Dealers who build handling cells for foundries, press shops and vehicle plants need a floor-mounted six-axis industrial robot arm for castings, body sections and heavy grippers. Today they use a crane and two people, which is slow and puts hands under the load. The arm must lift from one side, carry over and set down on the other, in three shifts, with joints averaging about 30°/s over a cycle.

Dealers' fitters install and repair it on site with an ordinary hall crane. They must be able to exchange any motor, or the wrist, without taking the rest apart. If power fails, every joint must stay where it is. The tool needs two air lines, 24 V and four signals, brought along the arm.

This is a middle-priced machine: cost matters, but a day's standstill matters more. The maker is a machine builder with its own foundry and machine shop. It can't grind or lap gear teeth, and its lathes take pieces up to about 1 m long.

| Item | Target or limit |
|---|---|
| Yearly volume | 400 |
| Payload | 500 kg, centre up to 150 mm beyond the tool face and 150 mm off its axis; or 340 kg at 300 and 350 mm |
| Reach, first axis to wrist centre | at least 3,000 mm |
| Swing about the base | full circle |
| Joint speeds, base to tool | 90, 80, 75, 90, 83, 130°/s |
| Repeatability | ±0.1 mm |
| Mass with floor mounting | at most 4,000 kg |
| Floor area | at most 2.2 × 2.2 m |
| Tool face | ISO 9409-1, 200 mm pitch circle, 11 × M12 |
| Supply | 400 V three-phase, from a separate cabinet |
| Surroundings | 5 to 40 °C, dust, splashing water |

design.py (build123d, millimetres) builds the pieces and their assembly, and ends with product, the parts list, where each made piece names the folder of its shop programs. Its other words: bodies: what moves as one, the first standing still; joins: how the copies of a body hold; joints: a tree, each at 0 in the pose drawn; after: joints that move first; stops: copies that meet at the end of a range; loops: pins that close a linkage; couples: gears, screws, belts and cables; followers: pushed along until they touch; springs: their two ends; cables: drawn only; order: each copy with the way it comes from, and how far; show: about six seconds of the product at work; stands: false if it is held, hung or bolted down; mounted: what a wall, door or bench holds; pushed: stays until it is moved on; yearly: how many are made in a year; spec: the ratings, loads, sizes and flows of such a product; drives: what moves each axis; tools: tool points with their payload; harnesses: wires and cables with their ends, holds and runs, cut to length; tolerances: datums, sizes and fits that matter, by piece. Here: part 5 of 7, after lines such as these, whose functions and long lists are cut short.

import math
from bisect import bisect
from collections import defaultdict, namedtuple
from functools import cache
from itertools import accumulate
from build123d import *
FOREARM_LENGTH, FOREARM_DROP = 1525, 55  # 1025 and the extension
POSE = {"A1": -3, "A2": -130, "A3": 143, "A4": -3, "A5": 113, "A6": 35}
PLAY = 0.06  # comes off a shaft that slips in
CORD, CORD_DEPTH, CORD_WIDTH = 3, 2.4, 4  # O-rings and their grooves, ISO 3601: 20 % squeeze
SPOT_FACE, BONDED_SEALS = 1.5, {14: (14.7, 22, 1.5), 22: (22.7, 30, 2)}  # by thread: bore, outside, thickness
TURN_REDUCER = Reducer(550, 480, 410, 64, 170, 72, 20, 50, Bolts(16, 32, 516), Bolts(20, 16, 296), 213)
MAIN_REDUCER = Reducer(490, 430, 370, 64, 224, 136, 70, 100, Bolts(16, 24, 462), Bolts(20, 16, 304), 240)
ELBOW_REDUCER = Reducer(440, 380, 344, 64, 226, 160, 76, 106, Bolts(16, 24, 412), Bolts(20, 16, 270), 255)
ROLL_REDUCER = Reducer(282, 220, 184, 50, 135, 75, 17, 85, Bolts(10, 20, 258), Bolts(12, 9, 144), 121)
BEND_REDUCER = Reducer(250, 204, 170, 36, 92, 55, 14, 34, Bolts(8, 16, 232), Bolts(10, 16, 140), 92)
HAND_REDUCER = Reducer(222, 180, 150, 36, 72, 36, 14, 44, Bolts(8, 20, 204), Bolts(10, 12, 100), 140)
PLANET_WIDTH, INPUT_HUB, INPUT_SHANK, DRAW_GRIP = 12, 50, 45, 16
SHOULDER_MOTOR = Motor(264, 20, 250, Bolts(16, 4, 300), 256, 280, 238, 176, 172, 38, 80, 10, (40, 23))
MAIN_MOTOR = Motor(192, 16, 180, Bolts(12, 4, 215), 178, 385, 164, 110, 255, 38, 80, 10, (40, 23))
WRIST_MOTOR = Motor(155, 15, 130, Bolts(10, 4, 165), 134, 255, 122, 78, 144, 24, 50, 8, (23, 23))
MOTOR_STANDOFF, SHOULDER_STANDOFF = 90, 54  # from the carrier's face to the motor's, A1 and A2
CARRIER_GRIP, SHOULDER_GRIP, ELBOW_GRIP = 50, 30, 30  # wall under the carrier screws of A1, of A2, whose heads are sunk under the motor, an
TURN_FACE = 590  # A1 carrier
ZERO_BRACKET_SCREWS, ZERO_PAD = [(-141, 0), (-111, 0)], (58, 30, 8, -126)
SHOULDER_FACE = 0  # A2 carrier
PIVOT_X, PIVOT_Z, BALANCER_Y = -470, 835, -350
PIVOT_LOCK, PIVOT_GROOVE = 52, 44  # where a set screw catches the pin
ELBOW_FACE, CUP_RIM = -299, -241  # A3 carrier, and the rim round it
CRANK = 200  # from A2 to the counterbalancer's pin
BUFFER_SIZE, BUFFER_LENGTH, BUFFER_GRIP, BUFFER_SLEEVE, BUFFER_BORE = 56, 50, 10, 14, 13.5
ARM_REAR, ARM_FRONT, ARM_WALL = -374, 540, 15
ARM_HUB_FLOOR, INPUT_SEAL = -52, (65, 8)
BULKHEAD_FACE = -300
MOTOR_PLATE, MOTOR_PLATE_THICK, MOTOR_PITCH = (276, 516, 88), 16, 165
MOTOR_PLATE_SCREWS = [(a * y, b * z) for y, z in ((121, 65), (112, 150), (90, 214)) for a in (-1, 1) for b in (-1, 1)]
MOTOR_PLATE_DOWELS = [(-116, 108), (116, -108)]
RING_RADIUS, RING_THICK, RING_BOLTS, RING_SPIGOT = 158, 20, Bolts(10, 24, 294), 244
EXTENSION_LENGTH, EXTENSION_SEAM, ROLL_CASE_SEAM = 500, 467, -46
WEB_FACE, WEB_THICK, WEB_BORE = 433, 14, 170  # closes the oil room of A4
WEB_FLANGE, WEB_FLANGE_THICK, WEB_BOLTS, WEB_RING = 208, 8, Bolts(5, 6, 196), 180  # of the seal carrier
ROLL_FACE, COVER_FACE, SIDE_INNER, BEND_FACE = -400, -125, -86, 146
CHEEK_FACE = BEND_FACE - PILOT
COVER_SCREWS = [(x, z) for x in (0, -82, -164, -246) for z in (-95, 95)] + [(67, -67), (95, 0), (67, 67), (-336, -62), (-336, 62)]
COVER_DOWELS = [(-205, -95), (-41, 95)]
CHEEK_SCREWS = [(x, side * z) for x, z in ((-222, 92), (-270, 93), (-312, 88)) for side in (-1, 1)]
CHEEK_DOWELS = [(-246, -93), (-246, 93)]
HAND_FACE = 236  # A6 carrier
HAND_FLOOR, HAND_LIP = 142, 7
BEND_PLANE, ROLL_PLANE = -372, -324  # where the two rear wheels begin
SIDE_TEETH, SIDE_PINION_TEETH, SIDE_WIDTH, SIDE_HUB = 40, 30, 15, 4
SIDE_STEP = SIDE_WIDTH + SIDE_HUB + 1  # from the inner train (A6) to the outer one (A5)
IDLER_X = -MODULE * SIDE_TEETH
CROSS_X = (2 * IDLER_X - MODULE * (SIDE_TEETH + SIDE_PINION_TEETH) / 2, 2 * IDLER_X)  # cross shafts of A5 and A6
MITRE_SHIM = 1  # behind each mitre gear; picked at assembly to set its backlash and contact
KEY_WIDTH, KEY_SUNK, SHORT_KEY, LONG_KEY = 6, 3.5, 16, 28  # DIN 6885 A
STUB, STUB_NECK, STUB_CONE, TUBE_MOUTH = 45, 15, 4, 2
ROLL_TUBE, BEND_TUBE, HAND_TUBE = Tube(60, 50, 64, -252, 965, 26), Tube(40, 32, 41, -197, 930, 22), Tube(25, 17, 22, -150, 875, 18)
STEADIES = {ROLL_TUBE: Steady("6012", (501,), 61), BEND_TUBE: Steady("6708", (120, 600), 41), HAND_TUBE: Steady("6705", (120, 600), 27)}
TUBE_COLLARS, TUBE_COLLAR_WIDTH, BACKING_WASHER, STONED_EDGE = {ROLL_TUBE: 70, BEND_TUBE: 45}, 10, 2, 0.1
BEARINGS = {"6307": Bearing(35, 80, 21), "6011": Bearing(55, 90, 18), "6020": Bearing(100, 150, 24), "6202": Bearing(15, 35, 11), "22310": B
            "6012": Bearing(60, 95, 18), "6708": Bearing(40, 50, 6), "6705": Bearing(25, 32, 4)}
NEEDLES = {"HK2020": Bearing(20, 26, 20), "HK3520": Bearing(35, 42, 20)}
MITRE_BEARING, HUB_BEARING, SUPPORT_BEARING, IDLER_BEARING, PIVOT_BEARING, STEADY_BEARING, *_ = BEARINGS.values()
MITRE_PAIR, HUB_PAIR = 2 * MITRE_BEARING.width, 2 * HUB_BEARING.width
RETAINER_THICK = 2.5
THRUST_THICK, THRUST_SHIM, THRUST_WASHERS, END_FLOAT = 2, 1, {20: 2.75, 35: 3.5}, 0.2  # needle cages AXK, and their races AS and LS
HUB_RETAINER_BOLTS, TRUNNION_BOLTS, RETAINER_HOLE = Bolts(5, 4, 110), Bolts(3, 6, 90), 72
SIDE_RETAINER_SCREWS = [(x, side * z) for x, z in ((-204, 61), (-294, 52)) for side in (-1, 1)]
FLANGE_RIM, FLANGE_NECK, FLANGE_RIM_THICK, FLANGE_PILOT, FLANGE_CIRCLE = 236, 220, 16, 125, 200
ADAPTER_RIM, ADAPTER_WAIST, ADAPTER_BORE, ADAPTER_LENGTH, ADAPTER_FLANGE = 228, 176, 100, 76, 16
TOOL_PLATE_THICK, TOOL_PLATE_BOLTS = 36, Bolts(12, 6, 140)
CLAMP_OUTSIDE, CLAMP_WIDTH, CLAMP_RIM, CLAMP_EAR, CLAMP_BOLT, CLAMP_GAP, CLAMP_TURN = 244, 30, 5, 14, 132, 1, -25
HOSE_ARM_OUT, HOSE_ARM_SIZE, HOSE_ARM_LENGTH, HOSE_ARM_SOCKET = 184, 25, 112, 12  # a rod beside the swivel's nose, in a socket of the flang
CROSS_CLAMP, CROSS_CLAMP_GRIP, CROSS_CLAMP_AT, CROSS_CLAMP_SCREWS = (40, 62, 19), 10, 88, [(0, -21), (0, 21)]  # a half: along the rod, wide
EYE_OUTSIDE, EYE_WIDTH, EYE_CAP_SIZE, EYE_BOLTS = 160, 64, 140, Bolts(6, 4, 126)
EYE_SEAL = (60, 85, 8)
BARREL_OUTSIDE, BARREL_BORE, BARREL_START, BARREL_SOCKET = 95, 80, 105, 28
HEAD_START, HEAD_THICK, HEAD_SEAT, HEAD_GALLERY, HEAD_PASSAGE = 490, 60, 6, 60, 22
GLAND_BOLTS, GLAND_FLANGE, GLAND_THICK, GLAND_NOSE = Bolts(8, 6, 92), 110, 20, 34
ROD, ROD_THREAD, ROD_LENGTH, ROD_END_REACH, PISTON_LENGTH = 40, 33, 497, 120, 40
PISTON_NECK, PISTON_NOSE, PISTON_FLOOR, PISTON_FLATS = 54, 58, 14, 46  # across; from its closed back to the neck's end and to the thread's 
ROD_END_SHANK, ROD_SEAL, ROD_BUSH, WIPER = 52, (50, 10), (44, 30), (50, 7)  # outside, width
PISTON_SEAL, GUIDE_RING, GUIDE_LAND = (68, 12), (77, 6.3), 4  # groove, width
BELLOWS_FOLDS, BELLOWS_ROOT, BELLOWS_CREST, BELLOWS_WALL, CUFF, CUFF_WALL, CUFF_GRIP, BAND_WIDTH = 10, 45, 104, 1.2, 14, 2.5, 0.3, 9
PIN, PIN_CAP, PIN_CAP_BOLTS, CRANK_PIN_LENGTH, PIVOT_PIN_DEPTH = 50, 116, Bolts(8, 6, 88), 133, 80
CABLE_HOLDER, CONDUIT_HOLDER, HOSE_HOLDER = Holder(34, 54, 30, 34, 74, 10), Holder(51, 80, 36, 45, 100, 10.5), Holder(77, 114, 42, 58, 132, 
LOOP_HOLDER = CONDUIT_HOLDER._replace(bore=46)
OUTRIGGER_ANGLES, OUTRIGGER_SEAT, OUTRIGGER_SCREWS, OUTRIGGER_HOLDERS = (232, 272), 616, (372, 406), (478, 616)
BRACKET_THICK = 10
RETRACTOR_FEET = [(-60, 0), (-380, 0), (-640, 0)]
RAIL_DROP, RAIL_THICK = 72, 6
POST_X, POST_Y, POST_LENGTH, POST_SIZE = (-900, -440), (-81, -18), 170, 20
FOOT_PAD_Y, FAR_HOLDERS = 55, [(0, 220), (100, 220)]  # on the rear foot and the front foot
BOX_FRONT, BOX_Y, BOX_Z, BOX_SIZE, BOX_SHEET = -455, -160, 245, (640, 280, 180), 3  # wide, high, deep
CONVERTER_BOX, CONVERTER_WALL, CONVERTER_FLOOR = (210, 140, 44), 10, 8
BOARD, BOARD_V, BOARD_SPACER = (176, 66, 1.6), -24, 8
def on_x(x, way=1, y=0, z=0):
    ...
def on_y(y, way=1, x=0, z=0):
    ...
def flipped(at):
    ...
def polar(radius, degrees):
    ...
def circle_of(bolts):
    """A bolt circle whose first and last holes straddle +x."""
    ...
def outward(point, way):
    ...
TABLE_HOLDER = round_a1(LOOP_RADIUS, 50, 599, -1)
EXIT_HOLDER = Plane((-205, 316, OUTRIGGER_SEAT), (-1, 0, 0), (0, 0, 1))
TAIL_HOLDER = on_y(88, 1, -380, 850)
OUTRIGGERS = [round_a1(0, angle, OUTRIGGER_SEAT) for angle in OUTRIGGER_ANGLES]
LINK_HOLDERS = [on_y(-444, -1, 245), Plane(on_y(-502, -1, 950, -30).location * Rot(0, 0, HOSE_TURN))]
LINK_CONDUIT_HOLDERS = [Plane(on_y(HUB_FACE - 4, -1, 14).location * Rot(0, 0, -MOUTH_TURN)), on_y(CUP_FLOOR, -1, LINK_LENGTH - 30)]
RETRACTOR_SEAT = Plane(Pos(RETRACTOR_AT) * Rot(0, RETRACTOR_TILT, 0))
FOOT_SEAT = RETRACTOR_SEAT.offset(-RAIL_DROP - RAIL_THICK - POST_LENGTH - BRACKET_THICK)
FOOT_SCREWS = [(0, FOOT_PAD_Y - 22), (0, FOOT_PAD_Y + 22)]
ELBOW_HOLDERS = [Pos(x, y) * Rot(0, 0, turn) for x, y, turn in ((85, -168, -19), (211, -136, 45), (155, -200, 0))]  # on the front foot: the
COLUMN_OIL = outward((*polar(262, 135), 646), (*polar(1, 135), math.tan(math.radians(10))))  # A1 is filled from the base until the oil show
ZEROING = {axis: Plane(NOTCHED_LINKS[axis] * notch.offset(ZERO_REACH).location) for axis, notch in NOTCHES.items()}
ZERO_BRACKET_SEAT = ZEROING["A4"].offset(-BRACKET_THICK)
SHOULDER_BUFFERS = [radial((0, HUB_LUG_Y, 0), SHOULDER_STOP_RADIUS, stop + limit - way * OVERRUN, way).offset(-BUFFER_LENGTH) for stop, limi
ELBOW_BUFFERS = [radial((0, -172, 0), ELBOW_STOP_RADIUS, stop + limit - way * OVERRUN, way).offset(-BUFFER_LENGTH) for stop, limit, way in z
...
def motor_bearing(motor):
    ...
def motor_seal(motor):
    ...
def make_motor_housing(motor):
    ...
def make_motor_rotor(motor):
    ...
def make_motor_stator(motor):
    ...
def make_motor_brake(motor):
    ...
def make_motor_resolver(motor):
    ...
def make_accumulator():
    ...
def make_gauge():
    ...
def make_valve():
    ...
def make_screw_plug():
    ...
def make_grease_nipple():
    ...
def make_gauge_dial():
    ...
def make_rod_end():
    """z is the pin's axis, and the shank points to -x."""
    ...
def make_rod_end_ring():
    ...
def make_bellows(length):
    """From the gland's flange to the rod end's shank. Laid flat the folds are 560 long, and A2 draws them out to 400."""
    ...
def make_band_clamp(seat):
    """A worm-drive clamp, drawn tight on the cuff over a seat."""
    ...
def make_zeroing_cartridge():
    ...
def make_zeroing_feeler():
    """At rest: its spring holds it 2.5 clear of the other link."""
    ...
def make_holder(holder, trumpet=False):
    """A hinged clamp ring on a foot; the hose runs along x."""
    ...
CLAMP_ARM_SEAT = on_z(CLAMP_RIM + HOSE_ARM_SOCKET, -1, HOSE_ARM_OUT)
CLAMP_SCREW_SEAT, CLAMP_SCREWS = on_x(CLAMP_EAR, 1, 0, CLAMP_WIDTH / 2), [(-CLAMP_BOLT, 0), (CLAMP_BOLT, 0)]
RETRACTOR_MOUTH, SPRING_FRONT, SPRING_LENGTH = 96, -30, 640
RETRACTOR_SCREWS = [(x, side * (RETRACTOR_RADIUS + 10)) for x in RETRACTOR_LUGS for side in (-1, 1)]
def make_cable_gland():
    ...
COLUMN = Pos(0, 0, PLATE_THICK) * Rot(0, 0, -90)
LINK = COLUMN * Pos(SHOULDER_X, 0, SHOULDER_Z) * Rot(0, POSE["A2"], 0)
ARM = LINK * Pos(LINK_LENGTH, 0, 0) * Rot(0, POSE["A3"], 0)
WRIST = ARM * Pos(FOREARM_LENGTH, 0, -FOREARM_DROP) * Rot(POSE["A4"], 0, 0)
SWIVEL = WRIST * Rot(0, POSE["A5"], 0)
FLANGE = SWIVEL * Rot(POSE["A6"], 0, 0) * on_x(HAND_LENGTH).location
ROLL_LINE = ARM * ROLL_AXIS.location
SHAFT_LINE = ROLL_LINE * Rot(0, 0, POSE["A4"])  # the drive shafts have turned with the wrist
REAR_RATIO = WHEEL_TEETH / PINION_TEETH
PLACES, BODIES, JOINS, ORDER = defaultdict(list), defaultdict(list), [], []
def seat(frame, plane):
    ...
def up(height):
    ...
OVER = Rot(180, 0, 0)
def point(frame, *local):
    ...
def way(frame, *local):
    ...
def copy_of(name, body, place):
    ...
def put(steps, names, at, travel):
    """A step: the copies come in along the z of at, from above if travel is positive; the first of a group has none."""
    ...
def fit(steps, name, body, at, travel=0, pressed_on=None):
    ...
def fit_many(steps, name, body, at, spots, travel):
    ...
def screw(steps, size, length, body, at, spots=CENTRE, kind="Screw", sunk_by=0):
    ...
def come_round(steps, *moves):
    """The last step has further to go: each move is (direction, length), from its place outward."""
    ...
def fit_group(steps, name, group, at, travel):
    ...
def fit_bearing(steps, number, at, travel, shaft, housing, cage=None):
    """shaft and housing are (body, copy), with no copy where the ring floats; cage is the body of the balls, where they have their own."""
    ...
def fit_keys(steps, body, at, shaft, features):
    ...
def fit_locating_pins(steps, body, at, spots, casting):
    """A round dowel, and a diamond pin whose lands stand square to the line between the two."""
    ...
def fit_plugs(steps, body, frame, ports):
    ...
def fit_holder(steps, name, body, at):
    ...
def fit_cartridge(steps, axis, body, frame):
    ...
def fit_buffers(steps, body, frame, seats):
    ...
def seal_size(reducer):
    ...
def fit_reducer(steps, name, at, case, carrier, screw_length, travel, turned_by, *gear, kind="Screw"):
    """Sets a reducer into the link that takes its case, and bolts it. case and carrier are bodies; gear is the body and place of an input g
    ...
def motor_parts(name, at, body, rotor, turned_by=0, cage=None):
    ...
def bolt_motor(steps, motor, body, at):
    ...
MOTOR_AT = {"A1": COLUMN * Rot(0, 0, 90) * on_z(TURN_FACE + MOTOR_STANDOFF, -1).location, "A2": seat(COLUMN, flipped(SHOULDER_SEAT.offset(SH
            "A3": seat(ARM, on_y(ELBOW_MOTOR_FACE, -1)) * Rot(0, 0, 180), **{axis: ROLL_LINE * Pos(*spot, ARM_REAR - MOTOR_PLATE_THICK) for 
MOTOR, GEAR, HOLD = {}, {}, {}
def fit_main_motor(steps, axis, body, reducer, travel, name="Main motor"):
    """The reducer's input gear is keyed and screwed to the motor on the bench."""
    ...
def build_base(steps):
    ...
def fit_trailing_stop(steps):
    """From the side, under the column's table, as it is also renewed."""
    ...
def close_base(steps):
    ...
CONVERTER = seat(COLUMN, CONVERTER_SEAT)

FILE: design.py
BOARD_AT = CONVERTER * Pos(0, -BOARD_V, CONVERTER_FLOOR + BOARD_SPACER) * Rot(0, 0, 180)


def build_column(steps):
    group = []
    fit(group, "Rotating column", "column", COLUMN)
    for axis in ("A1", "A2"):
        fit_cartridge(group, axis, "column", COLUMN)
    fit_plugs(group, "column", COLUMN, [COLUMN_OIL])
    HOLD["tail"] = fit_holder(group, "Cable holder", "column", seat(COLUMN, TAIL_HOLDER))
    HOLD["table"] = fit_holder(group, "Loop holder", "column", seat(COLUMN, TABLE_HOLDER))
    HOLD["exit"] = fit_holder(group, "Loop holder", "column", seat(COLUMN, EXIT_HOLDER))
    fit_group(steps, "column", group, COLUMN, 200)
    screw(steps, 20, 80, "column", COLUMN * up(TURN_FACE + CARRIER_GRIP), circle_of(TURN_REDUCER.carrier_bolts))
    fit_main_motor(steps, "A1", "column", "Turn reducer", -420)
    fit(steps, "Converter housing", "column", CONVERTER, 30)
    screw(steps, 6, 16, "column", CONVERTER * up(CONVERTER_FLOOR), CONVERTER_SCREWS, "Button screw")
    fit_many(steps, "Cable gland", "column", seat(CONVERTER, GLAND_SEAT), [(u, 0) for u in GLAND_U], 15)
    fit_many(steps, "Board spacer", "column", BOARD_AT * up(-BOARD_SPACER), BOARD_SCREWS, 50)
    fit(steps, "Converter board", "column", BOARD_AT, 50)
    screw(steps, 3, 14, "column", BOARD_AT * up(BOARD[2]), BOARD_SCREWS)


def build_outriggers(steps):
    for name, plane, holder in zip(("tail", "side"), OUTRIGGERS, ("Hose holder", "Trumpet holder")):
        group, top = [], seat(COLUMN, plane) * up(BRACKET_THICK)
        fit(group, "Outrigger", "column", seat(COLUMN, plane))
        HOLD[f"{name} conduit"] = fit_holder(group, "Conduit holder", "column", top * Pos(0, -OUTRIGGER_HOLDERS[0]))
        HOLD[f"{name} hose"] = fit_holder(group, holder, "column", top * Pos(0, -OUTRIGGER_HOLDERS[1]))
        fit_group(steps, f"{name} outrigger", group, top, 9)
        come_round(steps, (way(top, 0, -1, 0), 300))
        screw(steps, 10, 25, "column", top, [(0, -r) for r in OUTRIGGER_SCREWS])
        come_round(steps, (way(top, -1 if name == "tail" else 1, 0, 0), 80), (way(top, 0, -1, 0), 450))


def build_link(steps):
    group, face = [], seat(LINK, on_y(SHOULDER_FACE))
    fit(group, "Link arm", "link arm", LINK)
    fit_plugs(group, "link arm", LINK, LINK_OIL)
    fit_buffers(group, "link arm", LINK, SHOULDER_BUFFERS)
    for name, plane in zip(("mouth", "cup"), LINK_CONDUIT_HOLDERS):
        HOLD[name] = fit_holder(group, "Conduit holder", "link arm", seat(LINK, plane))
    GEAR["A2"] = fit_reducer(group, "Main reducer", face, "link arm", "column", 55, 200, -POSE["A2"])
    for name, plane in zip(("lower hose", "upper hose"), LINK_HOLDERS):
        HOLD[name] = fit_holder(group, "Hose holder", "link arm", seat(LINK, plane))
    build_balancer(group)
    fit_group(steps, "link arm", group, face, -500)
    screw(steps, 20, 60, "column", seat(COLUMN, SHOULDER_SEAT.offset(SHOULDER_GRIP)), circle_of(MAIN_REDUCER.carrier_bolts), sunk_by=SHOULDER_STANDOFF - SHOULDER_GRIP)
    fit_main_motor(steps, "A2", "column", "Main reducer", -400, "Shoulder motor")


def fit_needles(steps, number, body, at, heights, housing, travel):
    for z in heights:
        fit(steps, f"Needle bearing {number}", body, at * up(z), travel, housing)


def fit_circlip(steps, across, body, at, groove, shaft, travel):
    JOINS.append([fit(steps, f"Circlip {across}", body, at * up(groove[1] + 0.05), travel), shaft, "snap"])


def build_rear_gears(steps):
    group, line = [], SHAFT_LINE
    roll = fit(group, "Roll hub", "A4 shaft", line)
    for k in (1, 0):
        fit_bearing(group, "6011", line * up(BULKHEAD_FACE + k * HUB_BEARING.width), -70, ("A4 shaft", roll), ("forearm", "Arm housing-1"))
    fit(group, "Middle shaft seal", "A4 shaft", line * up(ROLL_HUB_SEAL), -60, roll)
    fit_needles(group, "HK3520", "A4 shaft", line, (ROLL_HUB_SEAL - 21, ROLL_HUB_START + 1), roll, -60)
    fit_keys(group, "A4 shaft", line, roll, ROLL_HUB.features)
    fit(steps, "Hub seal", "forearm", ROLL_LINE * up(BULKHEAD_FACE + HUB_PAIR + 1), -130, "Arm housing-1")
    fit_group(steps, "roll hub", group, line, -180)
    face = seat(ARM, BULKHEAD)
    fit(steps, "Hub retainer", "forearm", face, 90)
    screw(steps, 5, 10, "forearm", face * up(RETAINER_THICK), circle_of(HUB_RETAINER_BOLTS), "Button screw")
    fit(steps, "Rear wheel", "A4 shaft", line * up(ROLL_PLANE), -90, roll)
    group = []
    bend = fit(group, "Bend hub", "A5 shaft", line)
    fit(group, "Inner shaft seal", "A5 shaft", line * up(BEND_HUB_SEAL), -50, bend)
    fit_keys(group, "A5 shaft", line, bend, BEND_HUB.features)
    fit(group, "Rear wheel", "A5 shaft", line * up(BEND_PLANE), -30, bend)
    for name, z in (("Thrust shim 35", 0), ("Thrust bearing 35", THRUST_SHIM), ("Thrust washer 35", THRUST_SHIM + THRUST_THICK)):
        fit(group, name, "A5 shaft", line * up(BEND_SHOULDER + z), 180)
    fit_group(steps, "bend hub", group, line, -230)
    fit(steps, "Slide washer", "A5 shaft", line * up(ROLL_TUBE.start + STUB + 0.1), 800)
    fit_circlip(steps, 35, "A5 shaft", line, BEND_HUB.grooves[0], bend, 800)
    plate = seat(ARM, flipped(ROLL_AXIS.offset(ARM_REAR)))
    fit_locating_pins(steps, "forearm", plate * up(-12), MOTOR_PLATE_DOWELS, "Arm housing-1")
    fit(steps, "Rear plate", "forearm", plate, 30)
    screw(steps, 8, 30, "forearm", plate * up(MOTOR_PLATE_THICK), MOTOR_PLATE_SCREWS)
    for axis, name, turning in (("A4", "Long pinion", LONG_PINION), ("A5", "Short pinion", SHORT_PINION)):
        group, at, rotor, turned_by = [], MOTOR_AT[axis], f"{axis} rotor", -POSE["A4"] * REAR_RATIO
        MOTOR[axis] = put(group, motor_parts("Wrist motor", at, "forearm", rotor, turned_by, "A5 rotor cage" if axis == "A5" else None), at, 0)
        hub = at * Rot(0, 0, turned_by) * up(BEND_PLANE - ARM_REAR + MOTOR_PLATE_THICK)
        fit(group, name, rotor, hub, 60)
        hole = turning.features[-1].at
        screw(group, 6, 6, rotor, seat(hub, set_screw_seat(WRIST_MOTOR.shaft + 12, hole.origin.Z)), kind="Set screw")
        fit_group(steps, f"{axis} motor", group, at, -100)
        bolt_motor(steps, WRIST_MOTOR, "forearm", at)
    # The coupling stays in the arm, shut in between tube and motor, so that this motor too comes off by its four screws
    fit(steps, "Hand coupling", "A6 shaft", line, -600)
    put(steps, MOTOR.setdefault("A6", motor_parts("Wrist motor", MOTOR_AT["A6"], "forearm", "A6 shaft", POSE["A4"])), MOTOR_AT["A6"], -300)
    bolt_motor(steps, WRIST_MOTOR, "forearm", MOTOR_AT["A6"])


def fit_drive_tubes(steps):
    """One at a time from the front, the outer one first, in sight and reach through the seat of the A3 motor. Their bearings centre each on its stub, and hold it so for the wrist."""
    housing = "forearm"
    for name, body, hub, tube in (("Outer drive tube", "A4 shaft", "Roll hub-1", ROLL_TUBE), ("Middle drive tube", "A5 shaft", "Bend hub-1", BEND_TUBE), ("Inner drive tube", "A6 shaft", "Hand coupling-1", HAND_TUBE)):
        group, (number, heights, _), (start, end) = [], STEADIES[tube], tube_ends(tube)
        shaft = fit(group, name, body, SHAFT_LINE)
        if tube is ROLL_TUBE:  # the washer bridges the ring's corner radius, which is higher than the shoulder
            fit(group, "Backing washer", body, SHAFT_LINE * up(heights[0] - BACKING_WASHER), end + 20 - heights[0])
        for z in heights:
            outside, collar = (end + 20, z + BEARINGS[number].width) if z == heights[-1] else (start - 20, z - TUBE_COLLAR_WIDTH)
            fit_bearing(group, number, SHAFT_LINE * up(z), outside - z, (body, shaft), (housing, None))
            if tube in TUBE_COLLARS:
                fit(group, name.replace("drive tube", "collar"), body, SHAFT_LINE * up(collar), outside - collar, shaft)
        for groove, outside in zip(drive_tube(tube).grooves, (start - 10, end + 10)):
            fit_circlip(group, tube.outside, body, SHAFT_LINE, groove, shaft, outside - groove[1])
        fit_group(steps, name.lower(), group, SHAFT_LINE, 1200)
        JOINS.append([shaft, hub, "glue"])  # retaining compound
        housing = body


def build_arm(steps):
    group, face = [], seat(ARM, on_y(ELBOW_FACE, -1))
    housing = fit(group, "Arm housing", "forearm", ARM)
    fit(group, "Input seal", "forearm", seat(ARM, on_y(ARM_HUB_FLOOR + INPUT_SEAL[1], -1)), 200, housing)
    fit_plugs(group, "forearm", ARM, ARM_OIL + GEAR_OIL)
    fit_cartridge(group, "A3", "forearm", ARM)
    fit_buffers(group, "forearm", ARM, ELBOW_BUFFERS)
    GEAR["A3"] = fit_reducer(group, "Elbow reducer", face, "forearm", "link arm", 55, 200, POSE["A3"])
    build_rear_gears(group)
    fit_group(steps, "arm", group, face, -100)
    screw(steps, 20, 60, "link arm", seat(LINK, flipped(ELBOW_SEAT).offset(ELBOW_GRIP)), circle_of(ELBOW_REDUCER.carrier_bolts))
    fit_drive_tubes(steps)
    fit_main_motor(steps, "A3", "forearm", "Elbow reducer", -260)


def mitre_cartridge(name, body, at, start, housing):
    """A mitre shaft with its shim, and its pair of bearings pressed on."""
    group = []
    shaft = fit(group, name, body, at)
    fit(group, "Mitre shim 35", body, at * up(start + MITRE_PAIR), -300)
    for k in (1, 0):
        fit_bearing(group, "6307", at * up(start + k * MITRE_BEARING.width), -300, (body, shaft), housing, "A6 cross cage" if k and body == "A6 cross" else None)
    return group, shaft


NOSE_NEEDLES = (MITRE_NOSE - NEEDLE_DEPTH, MITRE_NOSE - 21)
BEND_AXIS = seat(WRIST, on_y(0))
HALF_PITCH = Rot(0, 0, 180 / SIDE_TEETH)


def build_swivel():
    steps = []
    housing = ("swivel", fit(steps, "Swivel housing", "swivel", SWIVEL))
    fit_plugs(steps, "swivel", SWIVEL, SWIVEL_OIL)
    group, sleeve = mitre_cartridge("Hand mitre sleeve", "A6 sleeve", BEND_AXIS, COVER_FACE, housing)
    fit_needles(group, "HK2020", "A6 sleeve", BEND_AXIS, NOSE_NEEDLES, sleeve, 80)
    fit_keys(group, "A6 sleeve", BEND_AXIS, sleeve, HAND_MITRE_SLEEVE.features)
    fit_group(steps, "mitre sleeve", group, BEND_AXIS, -120)
    rolled = SWIVEL * Rot(-POSE["A5"], 0, 0)  # the pinion has rolled round the sleeve's teeth
    at = seat(rolled, on_x(0, -1))
    group, _ = mitre_cartridge("Hand mitre pinion", "A6 pinion", at, -HAND_FLOOR, housing)
    fit_group(steps, "mitre pinion", group, at, -190)
    floor = seat(SWIVEL, on_x(HAND_FLOOR))
    fit(steps, "Hub retainer", "swivel", floor, 60)
    screw(steps, 5, 10, "swivel", floor * up(RETAINER_THICK), circle_of(HUB_RETAINER_BOLTS), "Button screw")
    GEAR["A6"] = fit_reducer(steps, "Hand reducer", seat(SWIVEL, on_x(HAND_FACE)), "swivel", "flange", 45, 60, POSE["A6"], "A6 pinion", seat(rolled, on_x(HAND_FACE)), kind="Painted screw")
    GEAR["A5"] = fit_reducer(steps, "Bend reducer", seat(SWIVEL, on_y(BEND_FACE)), "swivel", "wrist", 35, 70, -POSE["A5"], "A5 input", BEND_AXIS * HALF_PITCH * up(BEND_FACE))
    fit(steps, "Tool flange", "flange", FLANGE, 20)
    screw(steps, 10, 50, "flange", FLANGE * up(FLANGE_BACK + FLANGE_GRIP), circle_of(HAND_REDUCER.carrier_bolts))
    fit_cartridge(steps, "A6", "swivel", SWIVEL)
    return steps


def fit_idler(steps, body, at, shaft):
    group = []
    idler = fit(group, "Idler gear", body, at)
    fit_bearing(group, "6202", at * up(IDLER_LIP), 20, shaft, (body, idler), "A6 idler cage" if body == "A6 idler" else None)
    fit_group(steps, body, group, at, 50)


def fit_thrust(steps, body, at, travel, cage=None):
    """A needle cage between two races, on a 20 mm shaft below the face at."""
    washer = THRUST_WASHERS[20]
    for name, owner, depth in (("Thrust washer 20", body, washer), ("Thrust bearing 20", cage or body, washer + THRUST_THICK), ("Thrust washer 20", cage or body, 2 * washer + THRUST_THICK)):
        fit(steps, name, owner, at * up(-depth), -travel)


def build_wrist():
    steps, side = [], seat(WRIST, GEAR_SIDE)
    body = fit(steps, "Wrist body", "wrist", WRIST)
    fit_plugs(steps, "wrist", WRIST, WRIST_OIL)
    for at in (seat(WRIST, plane) for plane in BEND_BUFFERS):
        put(steps, [copy_of(name, "wrist", at) for name in ("Wrist buffer plate", "Wrist buffer")], at, 20)
    at = seat(WRIST, on_x(CROSS_X[0]))
    group, middle = mitre_cartridge("Bend mitre shaft", "A5 shaft", at, ROLL_PAIR_END, ("wrist", body))
    fit(group, "Inner shaft seal", "A5 shaft", at * up(NOSE_NEEDLES[0]), 80, middle)
    fit_needles(group, "HK2020", "A5 shaft", at, (NOSE_NEEDLES[0] + 5, NOSE_NEEDLES[1]), middle, 80)
    inner, apex = [], seat(WRIST, on_x(CROSS_X[1]))
    shaft = fit(inner, "Hand inner shaft", "A6 shaft", apex)
    fit_keys(inner, "A6 shaft", apex, shaft, HAND_INNER_SHAFT.features[:1])
    fit(inner, "Hand mitre gear", "A6 shaft", apex, 100, shaft)
    fit(inner, "Mitre shim 20", "A6 shaft", apex * up(HAND_MITRE_END - MITRE_SHIM), -400)
    fit_thrust(inner, "A6 shaft", apex * up(HAND_MITRE_END - MITRE_SHIM), 400, "A6 shaft cage")
    fit_group(group, "inner shaft", inner, apex, 400)
    fit_circlip(group, 20, "A6 shaft", apex, HAND_INNER_SHAFT.grooves[0], shaft, -60)
    fit_group(steps, "input shafts", group, at, -200)
    cross = []
    for name, turning, owner, x in zip(("Bend cross shaft", "Hand cross shaft"), (BEND_CROSS_SHAFT, HAND_CROSS_SHAFT), ("A5 cross", "A6 cross"), CROSS_X):
        at = seat(WRIST, on_y(0, 1, x))
        group, shaft = mitre_cartridge(name, owner, at, COVER_FACE, ("wrist", body))
        fit_keys(group, owner, at, shaft, turning.features)
        fit_group(steps, owner, group, at, -120)
        cross.append(shaft)
    fit(steps, "Cross retainer", "wrist", side, 50)
    screw(steps, 5, 10, "wrist", side * up(RETAINER_THICK), SIDE_RETAINER_SCREWS, "Button screw")
    fit(steps, "Trunnion seal", "wrist", side * up(-SUPPORT_BEARING.width - 14), 50, body)
    fit_group(steps, "swivel", build_swivel(), BEND_AXIS, 300)
    cheek = seat(WRIST, on_y(CHEEK_FACE))
    fit_locating_pins(steps, "wrist", cheek * up(-13), CHEEK_DOWELS, body)
    fit(steps, "Wrist cheek", "wrist", cheek, 30)
    screw(steps, 12, 40, "wrist", cheek * up(CHEEK_GRIP), CHEEK_SCREWS)
    screw(steps, 10, 35, "wrist", cheek * up(CHEEK_GRIP), circle_of(BEND_REDUCER.carrier_bolts))
    fit_cartridge(steps, "A5", "wrist", cheek)
    fit_bearing(steps, "6020", side * up(-SUPPORT_BEARING.width), 60, ("swivel", "Swivel housing-1"), ("wrist", body))
    trunnion = seat(SWIVEL, GEAR_SIDE)
    fit(steps, "Trunnion retainer", "swivel", trunnion, 30)
    screw(steps, 3, 8, "swivel", trunnion * up(TRUNNION_RETAINER.thick), circle_of(TRUNNION_BOLTS), "Button screw")
    stud_at = side * Pos(IDLER_X, 0)
    stud = fit(steps, "Idler stud", "wrist", stud_at, 30, body)
    fit(steps, "Side gear", "A6 cross", side * Pos(CROSS_X[1], 0), 50, cross[1])
    fit(steps, "Side gear", "A6 sleeve", side, 30, "Hand mitre sleeve-1")
    fit_idler(steps, "A6 idler", stud_at * HALF_PITCH * up(SIDE_HUB), ("wrist", stud))
    fit(steps, "Idler spacer", "wrist", stud_at * up(GEAR_LENGTH), 30)
    fit(steps, "Side pinion", "A5 cross", side * Pos(CROSS_X[0], 0), 50, cross[0])
    fit_idler(steps, "A5 rear idler", side * Pos(CROSS_X[1], 0) * HALF_PITCH * up(SIDE_STEP + SIDE_HUB), ("A6 cross", cross[1]))
    fit_idler(steps, "A5 front idler", stud_at * up(SIDE_STEP + SIDE_HUB), ("wrist", stud))
    fit_circlip(steps, 15, "wrist", stud_at, IDLER_STUD.grooves[0], stud, 10)
    fit_circlip(steps, 15, "A6 cross", seat(WRIST, on_y(0, 1, CROSS_X[1])), HAND_CROSS_SHAFT.grooves[0], cross[1], -10)
    group, at = [], BEND_AXIS * HALF_PITCH
    shaft = fit(group, "Bend input shaft", "A5 input", at)
    fit_keys(group, "A5 input", at, shaft, BEND_INPUT_SHAFT.features[:1])
    fit(group, "End gear", "A5 input", at * up(OUTER_TRAIN_END + GEAR_LENGTH) * OVER, 30, shaft)
    fit_thrust(group, "A5 input", at * up(OUTER_TRAIN_END), 15)
    fit_group(steps, "A5 input", group, at, -270)
    fit_locating_pins(steps, "wrist", side * up(-14), COVER_DOWELS, body)
    fit(steps, "Wrist cover", "wrist", side, 60)
    screw(steps, 8, 30, "wrist", side * up(COVER_GRIP), COVER_SCREWS)
    return steps


def build_forearm(steps):
    """Wrist and extension are exchanged as one, by the ring of screws: they slide off the tubes' splines with their oil shut in."""
    group, at = [], ROLL_LINE * up(ARM_FRONT)
    fit(group, "Arm extension", "forearm", at)
    fit_plugs(group, "forearm", at, EXTENSION_OIL)
    face = ROLL_LINE * up(FOREARM_LENGTH + ROLL_FACE)
    GEAR["A4"] = fit_reducer(group, "Roll reducer", face, "forearm", "wrist", 90, 120, POSE["A4"], "A4 shaft", face * Rot(0, 0, POSE["A4"]), kind="Painted screw")
    fit(group, "Middle shaft seal", "A4 shaft", face * up(20 - ROLL_REDUCER.length), 110, GEAR["A4"]["input gear"])
    fit_group(group, "wrist", build_wrist(), face, 320)
    screw(group, 12, 160, "wrist", seat(WRIST, on_x(ROLL_FACE - ROLL_REDUCER.length, -1)), ROLL_BOLTS)
    lid, web = [], at * up(WEB_FACE)
    carrier = fit(lid, "Seal carrier", "forearm", web)
    fit(lid, "Outer shaft seal", "forearm", web * up(-10), 20, carrier)
    fit(lid, "Carrier O-ring", "forearm", web * up(-WEB_THICK - CORD_DEPTH / 2), 25)
    fit_group(group, "seal carrier", lid, web, -EXTENSION_LENGTH)
    screw(group, WEB_BOLTS.size, 20, "forearm", web * up(WEB_BACK) * OVER, circle_of(WEB_BOLTS), sunk_by=WEB_FACE)
    fit(group, "Zeroing bracket", "forearm", seat(at, ZERO_BRACKET_SEAT), 20)
    screw(group, 8, 25, "forearm", seat(at, ZEROING["A4"]), ZERO_BRACKET_SCREWS)
    fit_cartridge(group, "A4", "forearm", at)
    fit_group(steps, "wrist with extension", group, at, 480)
    for quarter in range(4):
        share = RING_BOLTS.count // 4
        screw(steps, 10, 40, "forearm", at * up(RING_THICK), circle_of(RING_BOLTS)[quarter * share:][:share], "Painted screw")
        come_round(steps, (way(at, *polar(1, 45 + 90 * quarter), 0), 130), (way(at, *polar(0.15, 45 + 90 * quarter), 1), 1300))


PIVOT, CRANK_PIN_AT = Vector(point(COLUMN, PIVOT_X, BALANCER_Y, PIVOT_Z)), Vector(point(LINK, 0, BALANCER_Y, CRANK))
BALANCER_LENGTH = (CRANK_PIN_AT - PIVOT).length
BALANCER = Plane(PIVOT, Vector(way(COLUMN, 0, -1, 0)).cross(CRANK_PIN_AT - PIVOT), CRANK_PIN_AT - PIVOT).location  # z along the rod, x up
ACROSS = Plane((0, 0, 0), (0, 0, 1), (0, 1, 0)).location

PISTON_FRONT = BALANCER_LENGTH - ROD_END_REACH - ROD_LENGTH
BELLOWS_START = HEAD_END + GLAND_THICK - CUFF
BELLOWS_LENGTH = round(BALANCER_LENGTH - ROD_END_REACH + CUFF - BELLOWS_START)


def seal_port(steps, port, size):
    """Lays a bonded seal on a port of the cylinder head, and gives the place of the fitting."""
    at = seat(BALANCER * up(HEAD_START), port)
    fit(steps, f"Bonded seal M{size}", "cylinder", at, 10)
    return at * up(BONDED_SEALS[size][2])


def build_balancer(steps):
    group, at, eye_at = [], BALANCER, BALANCER * ACROSS
    head = fit(group, "Cylinder head", "cylinder", at * up(HEAD_START))
    barrel = fit(group, "Cylinder barrel", "cylinder", at, -20)
    JOINS.append([barrel, head, "weld"])  # MAG fillet a5, oil-tight
    rod_group, rod_at = [], at * up(PISTON_FRONT)
    fit(rod_group, "Piston rod", "rod", rod_at)
    fit(rod_group, "Piston", "rod", rod_at * up(-PISTON_NOSE), -50)
    for name, (_, z, _) in zip(("Piston seal", "Guide ring", "Guide ring"), PISTON.grooves):
        fit(rod_group, name, "rod", rod_at * up(z - PISTON_NOSE), -45)
    fit_group(group, "rod", rod_group, at, -640)
    fit(group, "Lock ring", "cylinder", at * up(BARREL_START + BARREL_SOCKET), -50)
    end_group = []
    eye = fit(end_group, "Cylinder eye", "cylinder", eye_at)
    fit_bearing(end_group, "22310", eye_at * up(-PIVOT_HALF), 60, ("column", "Pivot pin-1"), ("cylinder", eye))
    fit(end_group, "Pivot seal", "cylinder", eye_at * up(1 - EYE_WIDTH / 2), -15, eye)
    fit(end_group, "Pivot spacer", "column", seat(COLUMN, PIVOT_SEAT), -30)
    fit_group(group, "cylinder end", end_group, at, -40)
    gland_group, gland_at = [], at * up(HEAD_END)
    gland = fit(gland_group, "Cylinder gland", "cylinder", gland_at)
    fit(gland_group, "Rod seal", "cylinder", gland_at * up(GLAND_BACK), -20, gland)
    fit(gland_group, "Rod bush", "cylinder", gland_at * up(BUSH_AT), 45, gland)
    fit(gland_group, "Wiper", "cylinder", gland_at * up(WIPER_AT), 15, gland)
    fit(gland_group, "Gland O-ring", "cylinder", gland_at * up(-7), -20)
    fit_group(group, "gland", gland_group, at, 200)
    screw(group, 8, 35, "cylinder", gland_at * up(GLAND_THICK), circle_of(GLAND_BOLTS))
    for name, port in zip(("Filling valve", "Burst plug", "Let-off valve", "Screw plug"), VALVE_SEATS + HEAD_PLUGS):
        fit(group, name, "cylinder", seal_port(group, port, 14), 20)
    for port in ACCUMULATOR_SEATS:
        fit(group, "Accumulator", "cylinder", seal_port(group, port, 22), 20)
    gauge = seal_port(group, GAUGE_SEAT, 14)
    JOINS.append([*put(group, [copy_of(name, "cylinder", gauge) for name in ("Gauge dial", "Pressure gauge")], gauge, 20), "press"])
    bellows = fit(group, "Bellows", "cylinder", at * up(BELLOWS_START), 200, gland)
    JOINS.append([fit(group, "Large band clamp", "cylinder", at * up(BELLOWS_START + CUFF / 2), 200), bellows, "clamp"])
    fit(group, "Small band clamp", "rod", at * up(BELLOWS_START + BELLOWS_LENGTH - CUFF / 2), 60)
    end_at = at * up(BALANCER_LENGTH) * ACROSS
    put(group, [copy_of("Rod end", "rod", end_at), copy_of("Rod end ring", "link arm", end_at)], at, 60)
    fit_group(steps, "counterbalancer", group, at, -250)
    fit(steps, "Crank pin", "link arm", seat(LINK, CRANK_SEAT), 170)
    screw(steps, 8, 20, "link arm", seat(LINK, CRANK_SEAT) * up(8), circle_of(PIN_CAP_BOLTS))
    fit(steps, "Grease nipple", "link arm", seat(LINK, CRANK_SEAT) * up(8), 15)


def anchor_balancer(steps):
    eye_at = BALANCER * ACROSS
    fit(steps, "Pivot pin", "column", seat(COLUMN, PIVOT_SEAT), 170, "Rotating column-1")
    screw(steps, 10, 35, "column", seat(COLUMN, PIVOT_LOCK_AXIS.offset(PIVOT_GROOVE / 2 + 35)), kind="Set screw")
    fit(steps, "Eye cap", "cylinder", eye_at, 30)
    screw(steps, 6, 16, "cylinder", eye_at * up(EYE_WIDTH / 2 + 6), circle_of(EYE_BOLTS), "Button screw")
    fit(steps, "Grease nipple", "cylinder", eye_at * up(EYE_WIDTH / 2 + 6), 15)


RETRACTOR = seat(ARM, RETRACTOR_SEAT)
FRONT_FOOT_TOP = seat(ARM, FOOT_SEAT) * Pos(POST_X[1], 0, BRACKET_THICK)
PROTECTORS = [seat(ARM, outward(at, along)) for at, along in (((1190, 85, 284), (1, 0.7, -0.35)), ((1310, 240, 175), (0.8, 0.7, -1)))]
CLAMP_AT = FLANGE * up(-FLANGE_RIM_THICK - CLAMP_WIDTH - 6) * Rot(0, 0, CLAMP_TURN)
HOSE_ARM_AT = seat(CLAMP_AT, CLAMP_ARM_SEAT)  # with A5 near its ends, this arm limits A6; the bare robot has no such limit
FLANGE_HOLDER_AT = seat(HOSE_ARM_AT, Plane((0, 0, CROSS_CLAMP_AT), (0, 0, -1), (1, 0, 0)))  # x along the hose, z outward


def build_dress_pack(steps):
    for name, x, far in zip(("Rear foot", "Front foot"), POST_X, FAR_HOLDERS):
        group, at = [], seat(ARM, FOOT_SEAT) * Pos(x, 0)
        fit(group, name, "forearm", at)
        fit_many(group, "Retractor post", "forearm", at * up(BRACKET_THICK), [(0, y) for y in POST_Y], 20)
        screw(group, 8, 25, "forearm", at * OVER, [(0, -y) for y in POST_Y])
        HOLD[name.lower()] = fit_holder(group, "Cable holder", "forearm", at * Pos(*far, BRACKET_THICK) * Rot(0, 0, 180))
        if name == "Front foot":
            HOLD["elbow hose"], HOLD["lines"] = (fit_holder(group, holder, "forearm", FRONT_FOOT_TOP * spot) for holder, spot in zip(("Hose holder", "Line holder"), ELBOW_HOLDERS))
            HOLD["elbow conduit"] = fit_holder(group, "Cable holder", "forearm", at * ELBOW_HOLDERS[2] * OVER)
            fit(group, "Media coupler", "forearm", FRONT_FOOT_TOP * Pos(*COUPLER_AT), 20)
            screw(group, 8, 20, "forearm", FRONT_FOOT_TOP * Pos(*COUPLER_AT, 10), COUPLER_SCREWS)
        fit_group(steps, name.lower(), group, at, 30)
        screw(steps, 10, 30, "forearm", at * up(BRACKET_THICK), FOOT_SCREWS)
    axis = seat(RETRACTOR, on_x(0))
    fit(steps, "Retractor rail", "forearm", RETRACTOR * up(-RAIL_DROP - RAIL_THICK), 20)
    screw(steps, 8, 20, "forearm", RETRACTOR * up(-RAIL_DROP), POSTS)
    parts = [("lower shell", RETRACTOR), ("upper shell", RETRACTOR), ("mouth ring", axis), ("ball ring", axis),
             ("spring", axis * up(SPRING_FRONT - 6 - SPRING_LENGTH)), ("spring seat", axis * up(SPRING_FRONT - 36 - SPRING_LENGTH))]
    parts += [("screw", RETRACTOR * Pos(*spot, -14) * OVER) for spot in RETRACTOR_SCREWS]
    put(steps, [copy_of(f"Retractor {part}", "forearm", at) for part, at in parts], RETRACTOR, 20)
    screw(steps, 8, 16, "forearm", RETRACTOR * up(-RAIL_DROP - RAIL_THICK) * OVER, RETRACTOR_FEET)
    for at in PROTECTORS:
        fit(steps, "Hose protector", "forearm", at, -30)


def build_tool(steps):
    halves = []
    for name, at in (("Flange clamp with boss", CLAMP_AT), ("Flange clamp", CLAMP_AT * Rot(0, 0, 180))):
        halves += put(steps, [copy_of(name, "flange", at)], seat(at, on_x(0)), 130)
    screw(steps, 8, 25, "flange", seat(CLAMP_AT * Rot(0, 0, 180), CLAMP_SCREW_SEAT), CLAMP_SCREWS)
    JOINS.append([halves[0], "Tool flange-1", "clamp"])
    group, at = [], FLANGE_HOLDER_AT
    rod = fit(group, "Hose arm", "flange", HOSE_ARM_AT)
    jaws = [fit(group, "Cross clamp", "flange", side, 30) for side in (at, at * OVER)]
    fit(group, "Flange trumpet holder", "flange", at, 30)
    screw(group, 8, 45, "flange", at * OVER * up(CROSS_CLAMP_GRIP), CROSS_CLAMP_SCREWS)
    JOINS.append([jaws[0], rod, "clamp"])
    fit_group(steps, "hose arm", group, HOSE_ARM_AT, HOSE_ARM_SOCKET + 3)
    come_round(steps, (way(at), 200))
    screw(steps, 12, 25, "flange", CLAMP_AT * Pos(HOSE_ARM_OUT, 0, CLAMP_WIDTH - CLAMP_RIM))

def build_tool_plate(steps):
    """An extra, drawn fitted. Without it the gripper bolts straight to the flange, and the lines go to its own couplings."""
    fit(steps, "Diamond pin", "flange", FLANGE * Pos(*FLANGE_DOWEL, -12), 20, "Tool flange-1")
    fit(steps, "Tool adapter", "flange", FLANGE, 20)
    screw(steps, 12, 30, "flange", FLANGE * up(ADAPTER_FLANGE), FLANGE_SCREWS, sunk_by=ADAPTER_LENGTH)
    plate = FLANGE * up(ADAPTER_LENGTH)
    fit_locating_pins(steps, "flange", plate * up(-12), TOOL_DOWELS, "Tool adapter-1")
    fit(steps, "Tool base", "flange", plate, 20)
    screw(steps, 12, 40, "flange", plate * up(22), circle_of(TOOL_PLATE_BOLTS), sunk_by=TOOL_PLATE_THICK)
    for plane in TOOL_FITTINGS:
        fit(steps, "Air coupling", "flange", seat(plate, plane), 15)
    fit(steps, "Round connector", "flange", seat(plate, TOOL_SOCKET), 30)


for stage in (build_base, build_column, fit_trailing_stop, build_link, anchor_balancer, build_outriggers, build_arm, build_forearm, build_dress_pack, build_tool, build_tool_plate, close_base):
    stage(ORDER)
JOINS.append([fit(ORDER, "Lid seal", "column", CONVERTER * up(CONVERTER_BOX[2] - LID_GROOVE.depth + CORD / 2), 10), "Converter housing-1", "glue"])
fit(ORDER, "Converter lid", "column", CONVERTER * up(CONVERTER_BOX[2]), 30)
screw(ORDER, 5, 10, "column", CONVERTER * up(CONVERTER_BOX[2] + BOX_SHEET), LID_SCREWS, "Button screw")


def copies(name, piece):
    return [place * piece for place in PLACES[name]]


if __name__ == "__main__":
    assembly = Compound(children=[
        *copies("Floor plate", make_floor_plate()),  # Floor plate
        *copies("Plate angle", make_plate_angle()),  # Plate angle
        *copies("Jack screw", make_jack_screw()),  # Jack screw
        *copies("Base frame", make_base_frame()),  # Base frame
        *copies("Screw M20x70", make_screw(20, 70)),  # Screw M20x70
        *copies("Oil plug", make_set_screw(18, 10)),  # Oil plug
        *copies("Loop holder", make_holder(LOOP_HOLDER)),  # Loop holder
        *copies("Screw M8x20", make_screw(8, 20)),  # Screw M8x20
        *copies("Turn reducer case", make_reducer_case(TURN_REDUCER)),  # Turn reducer case
        *copies("Turn reducer main bearing", make_ring(*bearing_size(TURN_REDUCER))),  # Turn reducer main bearing
        *copies("Turn reducer seal", make_lip_seal(*seal_size(TURN_REDUCER))),  # Turn reducer seal
        *copies("Turn reducer carrier", make_reducer_carrier(TURN_REDUCER)),  # Turn reducer carrier
        *copies("Turn reducer discs", make_cycloid_discs(TURN_REDUCER)),  # Turn reducer discs
        *copies("Turn reducer crankshaft", make_crankshaft(TURN_REDUCER)),  # Turn reducer crankshaft
        *copies("Turn reducer case O-ring", make_o_ring(TURN_REDUCER.case - CORD_DEPTH)),  # Turn reducer case O-ring
        *copies("Turn reducer face O-ring", make_o_ring(FACE_RING)),  # Turn reducer face O-ring
        *copies("Turn reducer input gear", make_motor_input_gear(MOTOR_STANDOFF + TURN_REDUCER.length + 2 + PLANET_WIDTH)),  # Turn reducer input gear
        *copies("Screw M16x55", make_screw(16, 55)),  # Screw M16x55
        *copies("Stop pad", make_stop_pad()),  # Stop pad
        *copies("Trailing stop", make_trailing_stop()),  # Trailing stop
        *copies("Stop guide", make_stop_guide()),  # Stop guide
        *copies("Button screw M10x25", make_button_screw(10, 25)),  # Button screw M10x25
        *copies("Rotating column", make_rotating_column()),  # Rotating column
        *copies("Zeroing cartridge", make_zeroing_cartridge()),  # Zeroing cartridge
        *copies("Zeroing feeler", make_zeroing_feeler()),  # Zeroing feeler
        *copies("Cable holder", make_holder(CABLE_HOLDER)),  # Cable holder
        *copies("Screw M20x80", make_screw(20, 80)),  # Screw M20x80
        *copies("Main motor stator", make_motor_stator(MAIN_MOTOR)),  # Main motor stator
        *copies("Main motor rotor", make_motor_rotor(MAIN_MOTOR)),  # Main motor rotor
        *copies("Main motor housing", make_motor_housing(MAIN_MOTOR)),  # Main motor housing
        *copies("Main motor brake", make_motor_brake(MAIN_MOTOR)),  # Main motor brake
        *copies("Main motor resolver", make_motor_resolver(MAIN_MOTOR)),  # Main motor resolver
        *copies("Main motor O-ring", make_o_ring(MAIN_MOTOR.spigot + CORD_WIDTH)),  # Main motor O-ring
        *copies("Main motor shaft seal", make_ring(*motor_seal(MAIN_MOTOR))),  # Main motor shaft seal
        *copies("Main motor bearing inner ring", make_inner_ring(motor_bearing(MAIN_MOTOR))),  # Main motor bearing inner ring
        *copies("Main motor bearing cage", make_cage(motor_bearing(MAIN_MOTOR))),  # Main motor bearing cage
        *copies("Main motor bearing outer ring", make_outer_ring(motor_bearing(MAIN_MOTOR))),  # Main motor bearing outer ring
        *copies("Screw M12x40", make_screw(12, 40)),  # Screw M12x40
        *copies("Screw M12x35", make_screw(12, 35)),  # Screw M12x35
        *copies("Converter housing", make_converter_housing()),  # Converter housing
        *copies("Button screw M6x16", make_button_screw(6, 16)),  # Button screw M6x16
        *copies("Cable gland", make_cable_gland()),  # Cable gland
        *copies("Board spacer", make_ring(3.2, 6, BOARD_SPACER)),  # Board spacer
        *copies("Converter board", make_converter_board()),  # Converter board
        *copies("Screw M3x14", make_screw(3, 14)),  # Screw M3x14
        *copies("Link arm", make_link_arm()),  # Link arm
        *copies("Buffer", make_buffer()),  # Buffer
        *copies("Buffer sleeve", make_ring(10.5, BUFFER_SLEEVE, BUFFER_GRIP)),  # Buffer sleeve
        *copies("Washer", make_ring(10.5, 20, 2)),  # Washer
        *copies("Screw M10x35", make_screw(10, 35)),  # Screw M10x35
        *copies("Conduit holder", make_holder(CONDUIT_HOLDER)),  # Conduit holder
        *copies("Main reducer case", make_reducer_case(MAIN_REDUCER)),  # Main reducer case
        *copies("Main reducer main bearing", make_ring(*bearing_size(MAIN_REDUCER))),  # Main reducer main bearing
        *copies("Main reducer seal", make_lip_seal(*seal_size(MAIN_REDUCER))),  # Main reducer seal
        *copies("Main reducer carrier", make_reducer_carrier(MAIN_REDUCER)),  # Main reducer carrier
        *copies("Main reducer discs", make_cycloid_discs(MAIN_REDUCER)),  # Main reducer discs
        *copies("Main reducer crankshaft", make_crankshaft(MAIN_REDUCER)),  # Main reducer crankshaft
        *copies("Main reducer case O-ring", make_o_ring(MAIN_REDUCER.case - CORD_DEPTH)),  # Main reducer case O-ring
        *copies("Main reducer face O-ring", make_o_ring(FACE_RING)),  # Main reducer face O-ring
        *copies("Main reducer input gear", make_motor_input_gear(SHOULDER_STANDOFF + MAIN_REDUCER.length + 2 + PLANET_WIDTH)),  # Main reducer input gear
        *copies("Hose holder", make_holder(HOSE_HOLDER)),  # Hose holder
        *copies("Cylinder head", make_cylinder_head()),  # Cylinder head
        *copies("Cylinder barrel", make_cylinder_barrel()),  # Cylinder barrel
        *copies("Piston rod", make_piston_rod()),  # Piston rod
        *copies("Piston", make_piston()),  # Piston
        *copies("Piston seal", make_lip_seal(PISTON_SEAL[0], BARREL_BORE, PISTON_SEAL[1])),  # Piston seal
        *copies("Guide ring", make_guide_ring()),  # Guide ring
        *copies("Lock ring", make_lock_ring()),  # Lock ring
        *copies("Cylinder eye", make_cylinder_eye()),  # Cylinder eye
        *copies("Bearing 22310 inner ring", make_inner_ring(BEARINGS["22310"])),  # Bearing 22310 inner ring
        *copies("Bearing 22310 outer ring", make_outer_ring(BEARINGS["22310"])),  # Bearing 22310 outer ring
        *copies("Bearing 22310 cage", make_cage(BEARINGS["22310"])),  # Bearing 22310 cage
        *copies("Pivot seal", make_ring(EYE_SEAL[0], EYE_SEAL[1] + 0.2, EYE_SEAL[2])),  # Pivot seal
        *copies("Pivot spacer", make_pivot_spacer()),  # Pivot spacer
        *copies("Cylinder gland", make_cylinder_gland()),  # Cylinder gland
        *copies("Rod seal", make_lip_seal(ROD_SEAL[0], ROD, ROD_SEAL[1])),  # Rod seal
        *copies("Rod bush", make_ring(ROD + PLAY, *ROD_BUSH)),  # Rod bush
        *copies("Wiper", make_lip_seal(WIPER[0], ROD, WIPER[1])),  # Wiper
        *copies("Gland O-ring", make_o_ring(HEAD_GALLERY - CORD_DEPTH)),  # Gland O-ring
        *copies("Screw M8x35", make_screw(8, 35)),  # Screw M8x35
        *copies("Bonded seal M14", make_ring(*BONDED_SEALS[14])),  # Bonded seal M14
        *copies("Filling valve", make_valve()),  # Filling valve
        *copies("Burst plug", make_valve()),  # Burst plug
        *copies("Let-off valve", make_valve()),  # Let-off valve
        *copies("Screw plug", make_screw_plug()),  # Screw plug
        *copies("Bonded seal M22", make_ring(*BONDED_SEALS[22])),  # Bonded seal M22
        *copies("Accumulator", make_accumulator()),  # Accumulator
        *copies("Gauge dial", make_gauge_dial()),  # Gauge dial
        *copies("Pressure gauge", make_gauge()),  # Pressure gauge
        *copies("Bellows", make_bellows(BELLOWS_LENGTH)),  # Bellows
        *copies("Large band clamp", make_band_clamp(GLAND_FLANGE)),  # Large band clamp
        *copies("Small band clamp", make_band_clamp(ROD_END_SHANK)),  # Small band clamp
        *copies("Rod end", make_rod_end()),  # Rod end
        *copies("Rod end ring", make_rod_end_ring()),  # Rod end ring
        *copies("Crank pin", make_crank_pin()),  # Crank pin
        *copies("Grease nipple", make_grease_nipple()),  # Grease nipple
        *copies("Screw M20x60", make_screw(20, 60)),  # Screw M20x60
        *copies("Screw M16x45", make_screw(16, 45)),  # Screw M16x45
        *copies("Shoulder motor stator", make_motor_stator(SHOULDER_MOTOR)),  # Shoulder motor stator
        *copies("Shoulder motor rotor", make_motor_rotor(SHOULDER_MOTOR)),  # Shoulder motor rotor
        *copies("Shoulder motor housing", make_motor_housing(SHOULDER_MOTOR)),  # Shoulder motor housing
        *copies("Shoulder motor brake", make_motor_brake(SHOULDER_MOTOR)),  # Shoulder motor brake
        *copies("Shoulder motor resolver", make_motor_resolver(SHOULDER_MOTOR)),  # Shoulder motor resolver
        *copies("Shoulder motor O-ring", make_o_ring(SHOULDER_MOTOR.spigot + CORD_WIDTH)),  # Shoulder motor O-ring
        *copies("Shoulder motor shaft seal", make_ring(*motor_seal(SHOULDER_MOTOR))),  # Shoulder motor shaft seal
        *copies("Shoulder motor bearing inner ring", make_inner_ring(motor_bearing(SHOULDER_MOTOR))),  # Shoulder motor bearing inner ring
        *copies("Shoulder motor bearing cage", make_cage(motor_bearing(SHOULDER_MOTOR))),  # Shoulder motor bearing cage
        *copies("Shoulder motor bearing outer ring", make_outer_ring(motor_bearing(SHOULDER_MOTOR))),  # Shoulder motor bearing outer ring
        *copies("Pivot pin", make_pivot_pin()),  # Pivot pin
        *copies("Set screw M10x35", make_set_screw(10, 35)),  # Set screw M10x35
        *copies("Eye cap", make_eye_cap()),  # Eye cap
        *copies("Outrigger", make_outrigger()),  # Outrigger
        *copies("Screw M10x25", make_screw(10, 25)),  # Screw M10x25
        *copies("Trumpet holder", make_holder(HOSE_HOLDER, True)),  # Trumpet holder
        *copies("Arm housing", make_arm_housing()),  # Arm housing
        *copies("Input seal", make_ring(INPUT_SHANK, INPUT_SEAL[0] + 0.2, INPUT_SEAL[1])),  # Input seal
        *copies("Elbow reducer case", make_reducer_case(ELBOW_REDUCER)),  # Elbow reducer case
        *copies("Elbow reducer main bearing", make_ring(*bearing_size(ELBOW_REDUCER))),  # Elbow reducer main bearing
        *copies("Elbow reducer seal", make_lip_seal(*seal_size(ELBOW_REDUCER))),  # Elbow reducer seal
        *copies("Elbow reducer carrier", make_reducer_carrier(ELBOW_REDUCER)),  # Elbow reducer carrier
        *copies("Elbow reducer discs", make_cycloid_discs(ELBOW_REDUCER)),  # Elbow reducer discs
        *copies("Elbow reducer crankshaft", make_crankshaft(ELBOW_REDUCER)),  # Elbow reducer crankshaft
        *copies("Elbow reducer case O-ring", make_o_ring(ELBOW_REDUCER.case - CORD_DEPTH)),  # Elbow reducer case O-ring
        *copies("Roll hub", make_roll_hub()),  # Roll hub
        *copies("Bearing 6011 inner ring", make_inner_ring(BEARINGS["6011"])),  # Bearing 6011 inner ring
        *copies("Bearing 6011 outer ring", make_outer_ring(BEARINGS["6011"])),  # Bearing 6011 outer ring
        *copies("Bearing 6011 cage", make_cage(BEARINGS["6011"])),  # Bearing 6011 cage
        *copies("Needle bearing HK3520", make_needle_bearing(NEEDLES["HK3520"])),  # Needle bearing HK3520
        *copies("Key", make_key(SHORT_KEY)),  # Key
        *copies("Long key", make_key(LONG_KEY)),  # Long key
        *copies("Hub seal", make_ring(HUB_SHOULDER, 80.2, 8)),  # Hub seal
        *copies("Hub retainer", make_hub_retainer()),  # Hub retainer
        *copies("Button screw M5x10", make_button_screw(5, 10)),  # Button screw M5x10
        *copies("Rear wheel", make_rear_wheel()),  # Rear wheel
        *copies("Bend hub", make_bend_hub()),  # Bend hub
        *copies("Thrust shim 35", make_ring(35.1, 52, THRUST_SHIM)),  # Thrust shim 35
        *copies("Thrust bearing 35", make_ring(35.1, 52, THRUST_THICK)),  # Thrust bearing 35
        *copies("Thrust washer 35", make_ring(35.1, 52, THRUST_WASHERS[35])),  # Thrust washer 35
        *copies("Slide washer", make_ring(35.2, 47, SLIDE_WASHER)),  # Slide washer
        *copies("Circlip 35", make_circlip(35)),  # Circlip 35
        *copies("Dowel", make_dowel()),  # Dowel
        *copies("Diamond pin", make_diamond_pin()),  # Diamond pin
        *copies("Rear plate", make_rear_plate()),  # Rear plate
        *copies("Screw M8x30", make_screw(8, 30)),  # Screw M8x30
        *copies("Wrist motor stator", make_motor_stator(WRIST_MOTOR)),  # Wrist motor stator
        *copies("Wrist motor rotor", make_motor_rotor(WRIST_MOTOR)),  # Wrist motor rotor
        *copies("Wrist motor housing", make_motor_housing(WRIST_MOTOR)),  # Wrist motor housing
        *copies("Wrist motor brake", make_motor_brake(WRIST_MOTOR)),  # Wrist motor brake
        *copies("Wrist motor resolver", make_motor_resolver(WRIST_MOTOR)),  # Wrist motor resolver
        *copies("Wrist motor O-ring", make_o_ring(WRIST_MOTOR.spigot + CORD_WIDTH)),  # Wrist motor O-ring
        *copies("Wrist motor shaft seal", make_ring(*motor_seal(WRIST_MOTOR))),  # Wrist motor shaft seal
        *copies("Wrist motor bearing inner ring", make_inner_ring(motor_bearing(WRIST_MOTOR))),  # Wrist motor bearing inner ring
        *copies("Wrist motor bearing cage", make_cage(motor_bearing(WRIST_MOTOR))),  # Wrist motor bearing cage
        *copies("Wrist motor bearing outer ring", make_outer_ring(motor_bearing(WRIST_MOTOR))),  # Wrist motor bearing outer ring
        *copies("Long pinion", make_long_pinion()),  # Long pinion
        *copies("Set screw M6x6", make_set_screw(6, 6)),  # Set screw M6x6
        *copies("Screw M10x30", make_screw(10, 30)),  # Screw M10x30
        *copies("Short pinion", make_short_pinion()),  # Short pinion
        *copies("Hand coupling", make_hand_coupling()),  # Hand coupling
        *copies("Outer drive tube", make_outer_drive_tube()),  # Outer drive tube
        *copies("Bearing 6012 inner ring", make_inner_ring(BEARINGS["6012"])),  # Bearing 6012 inner ring
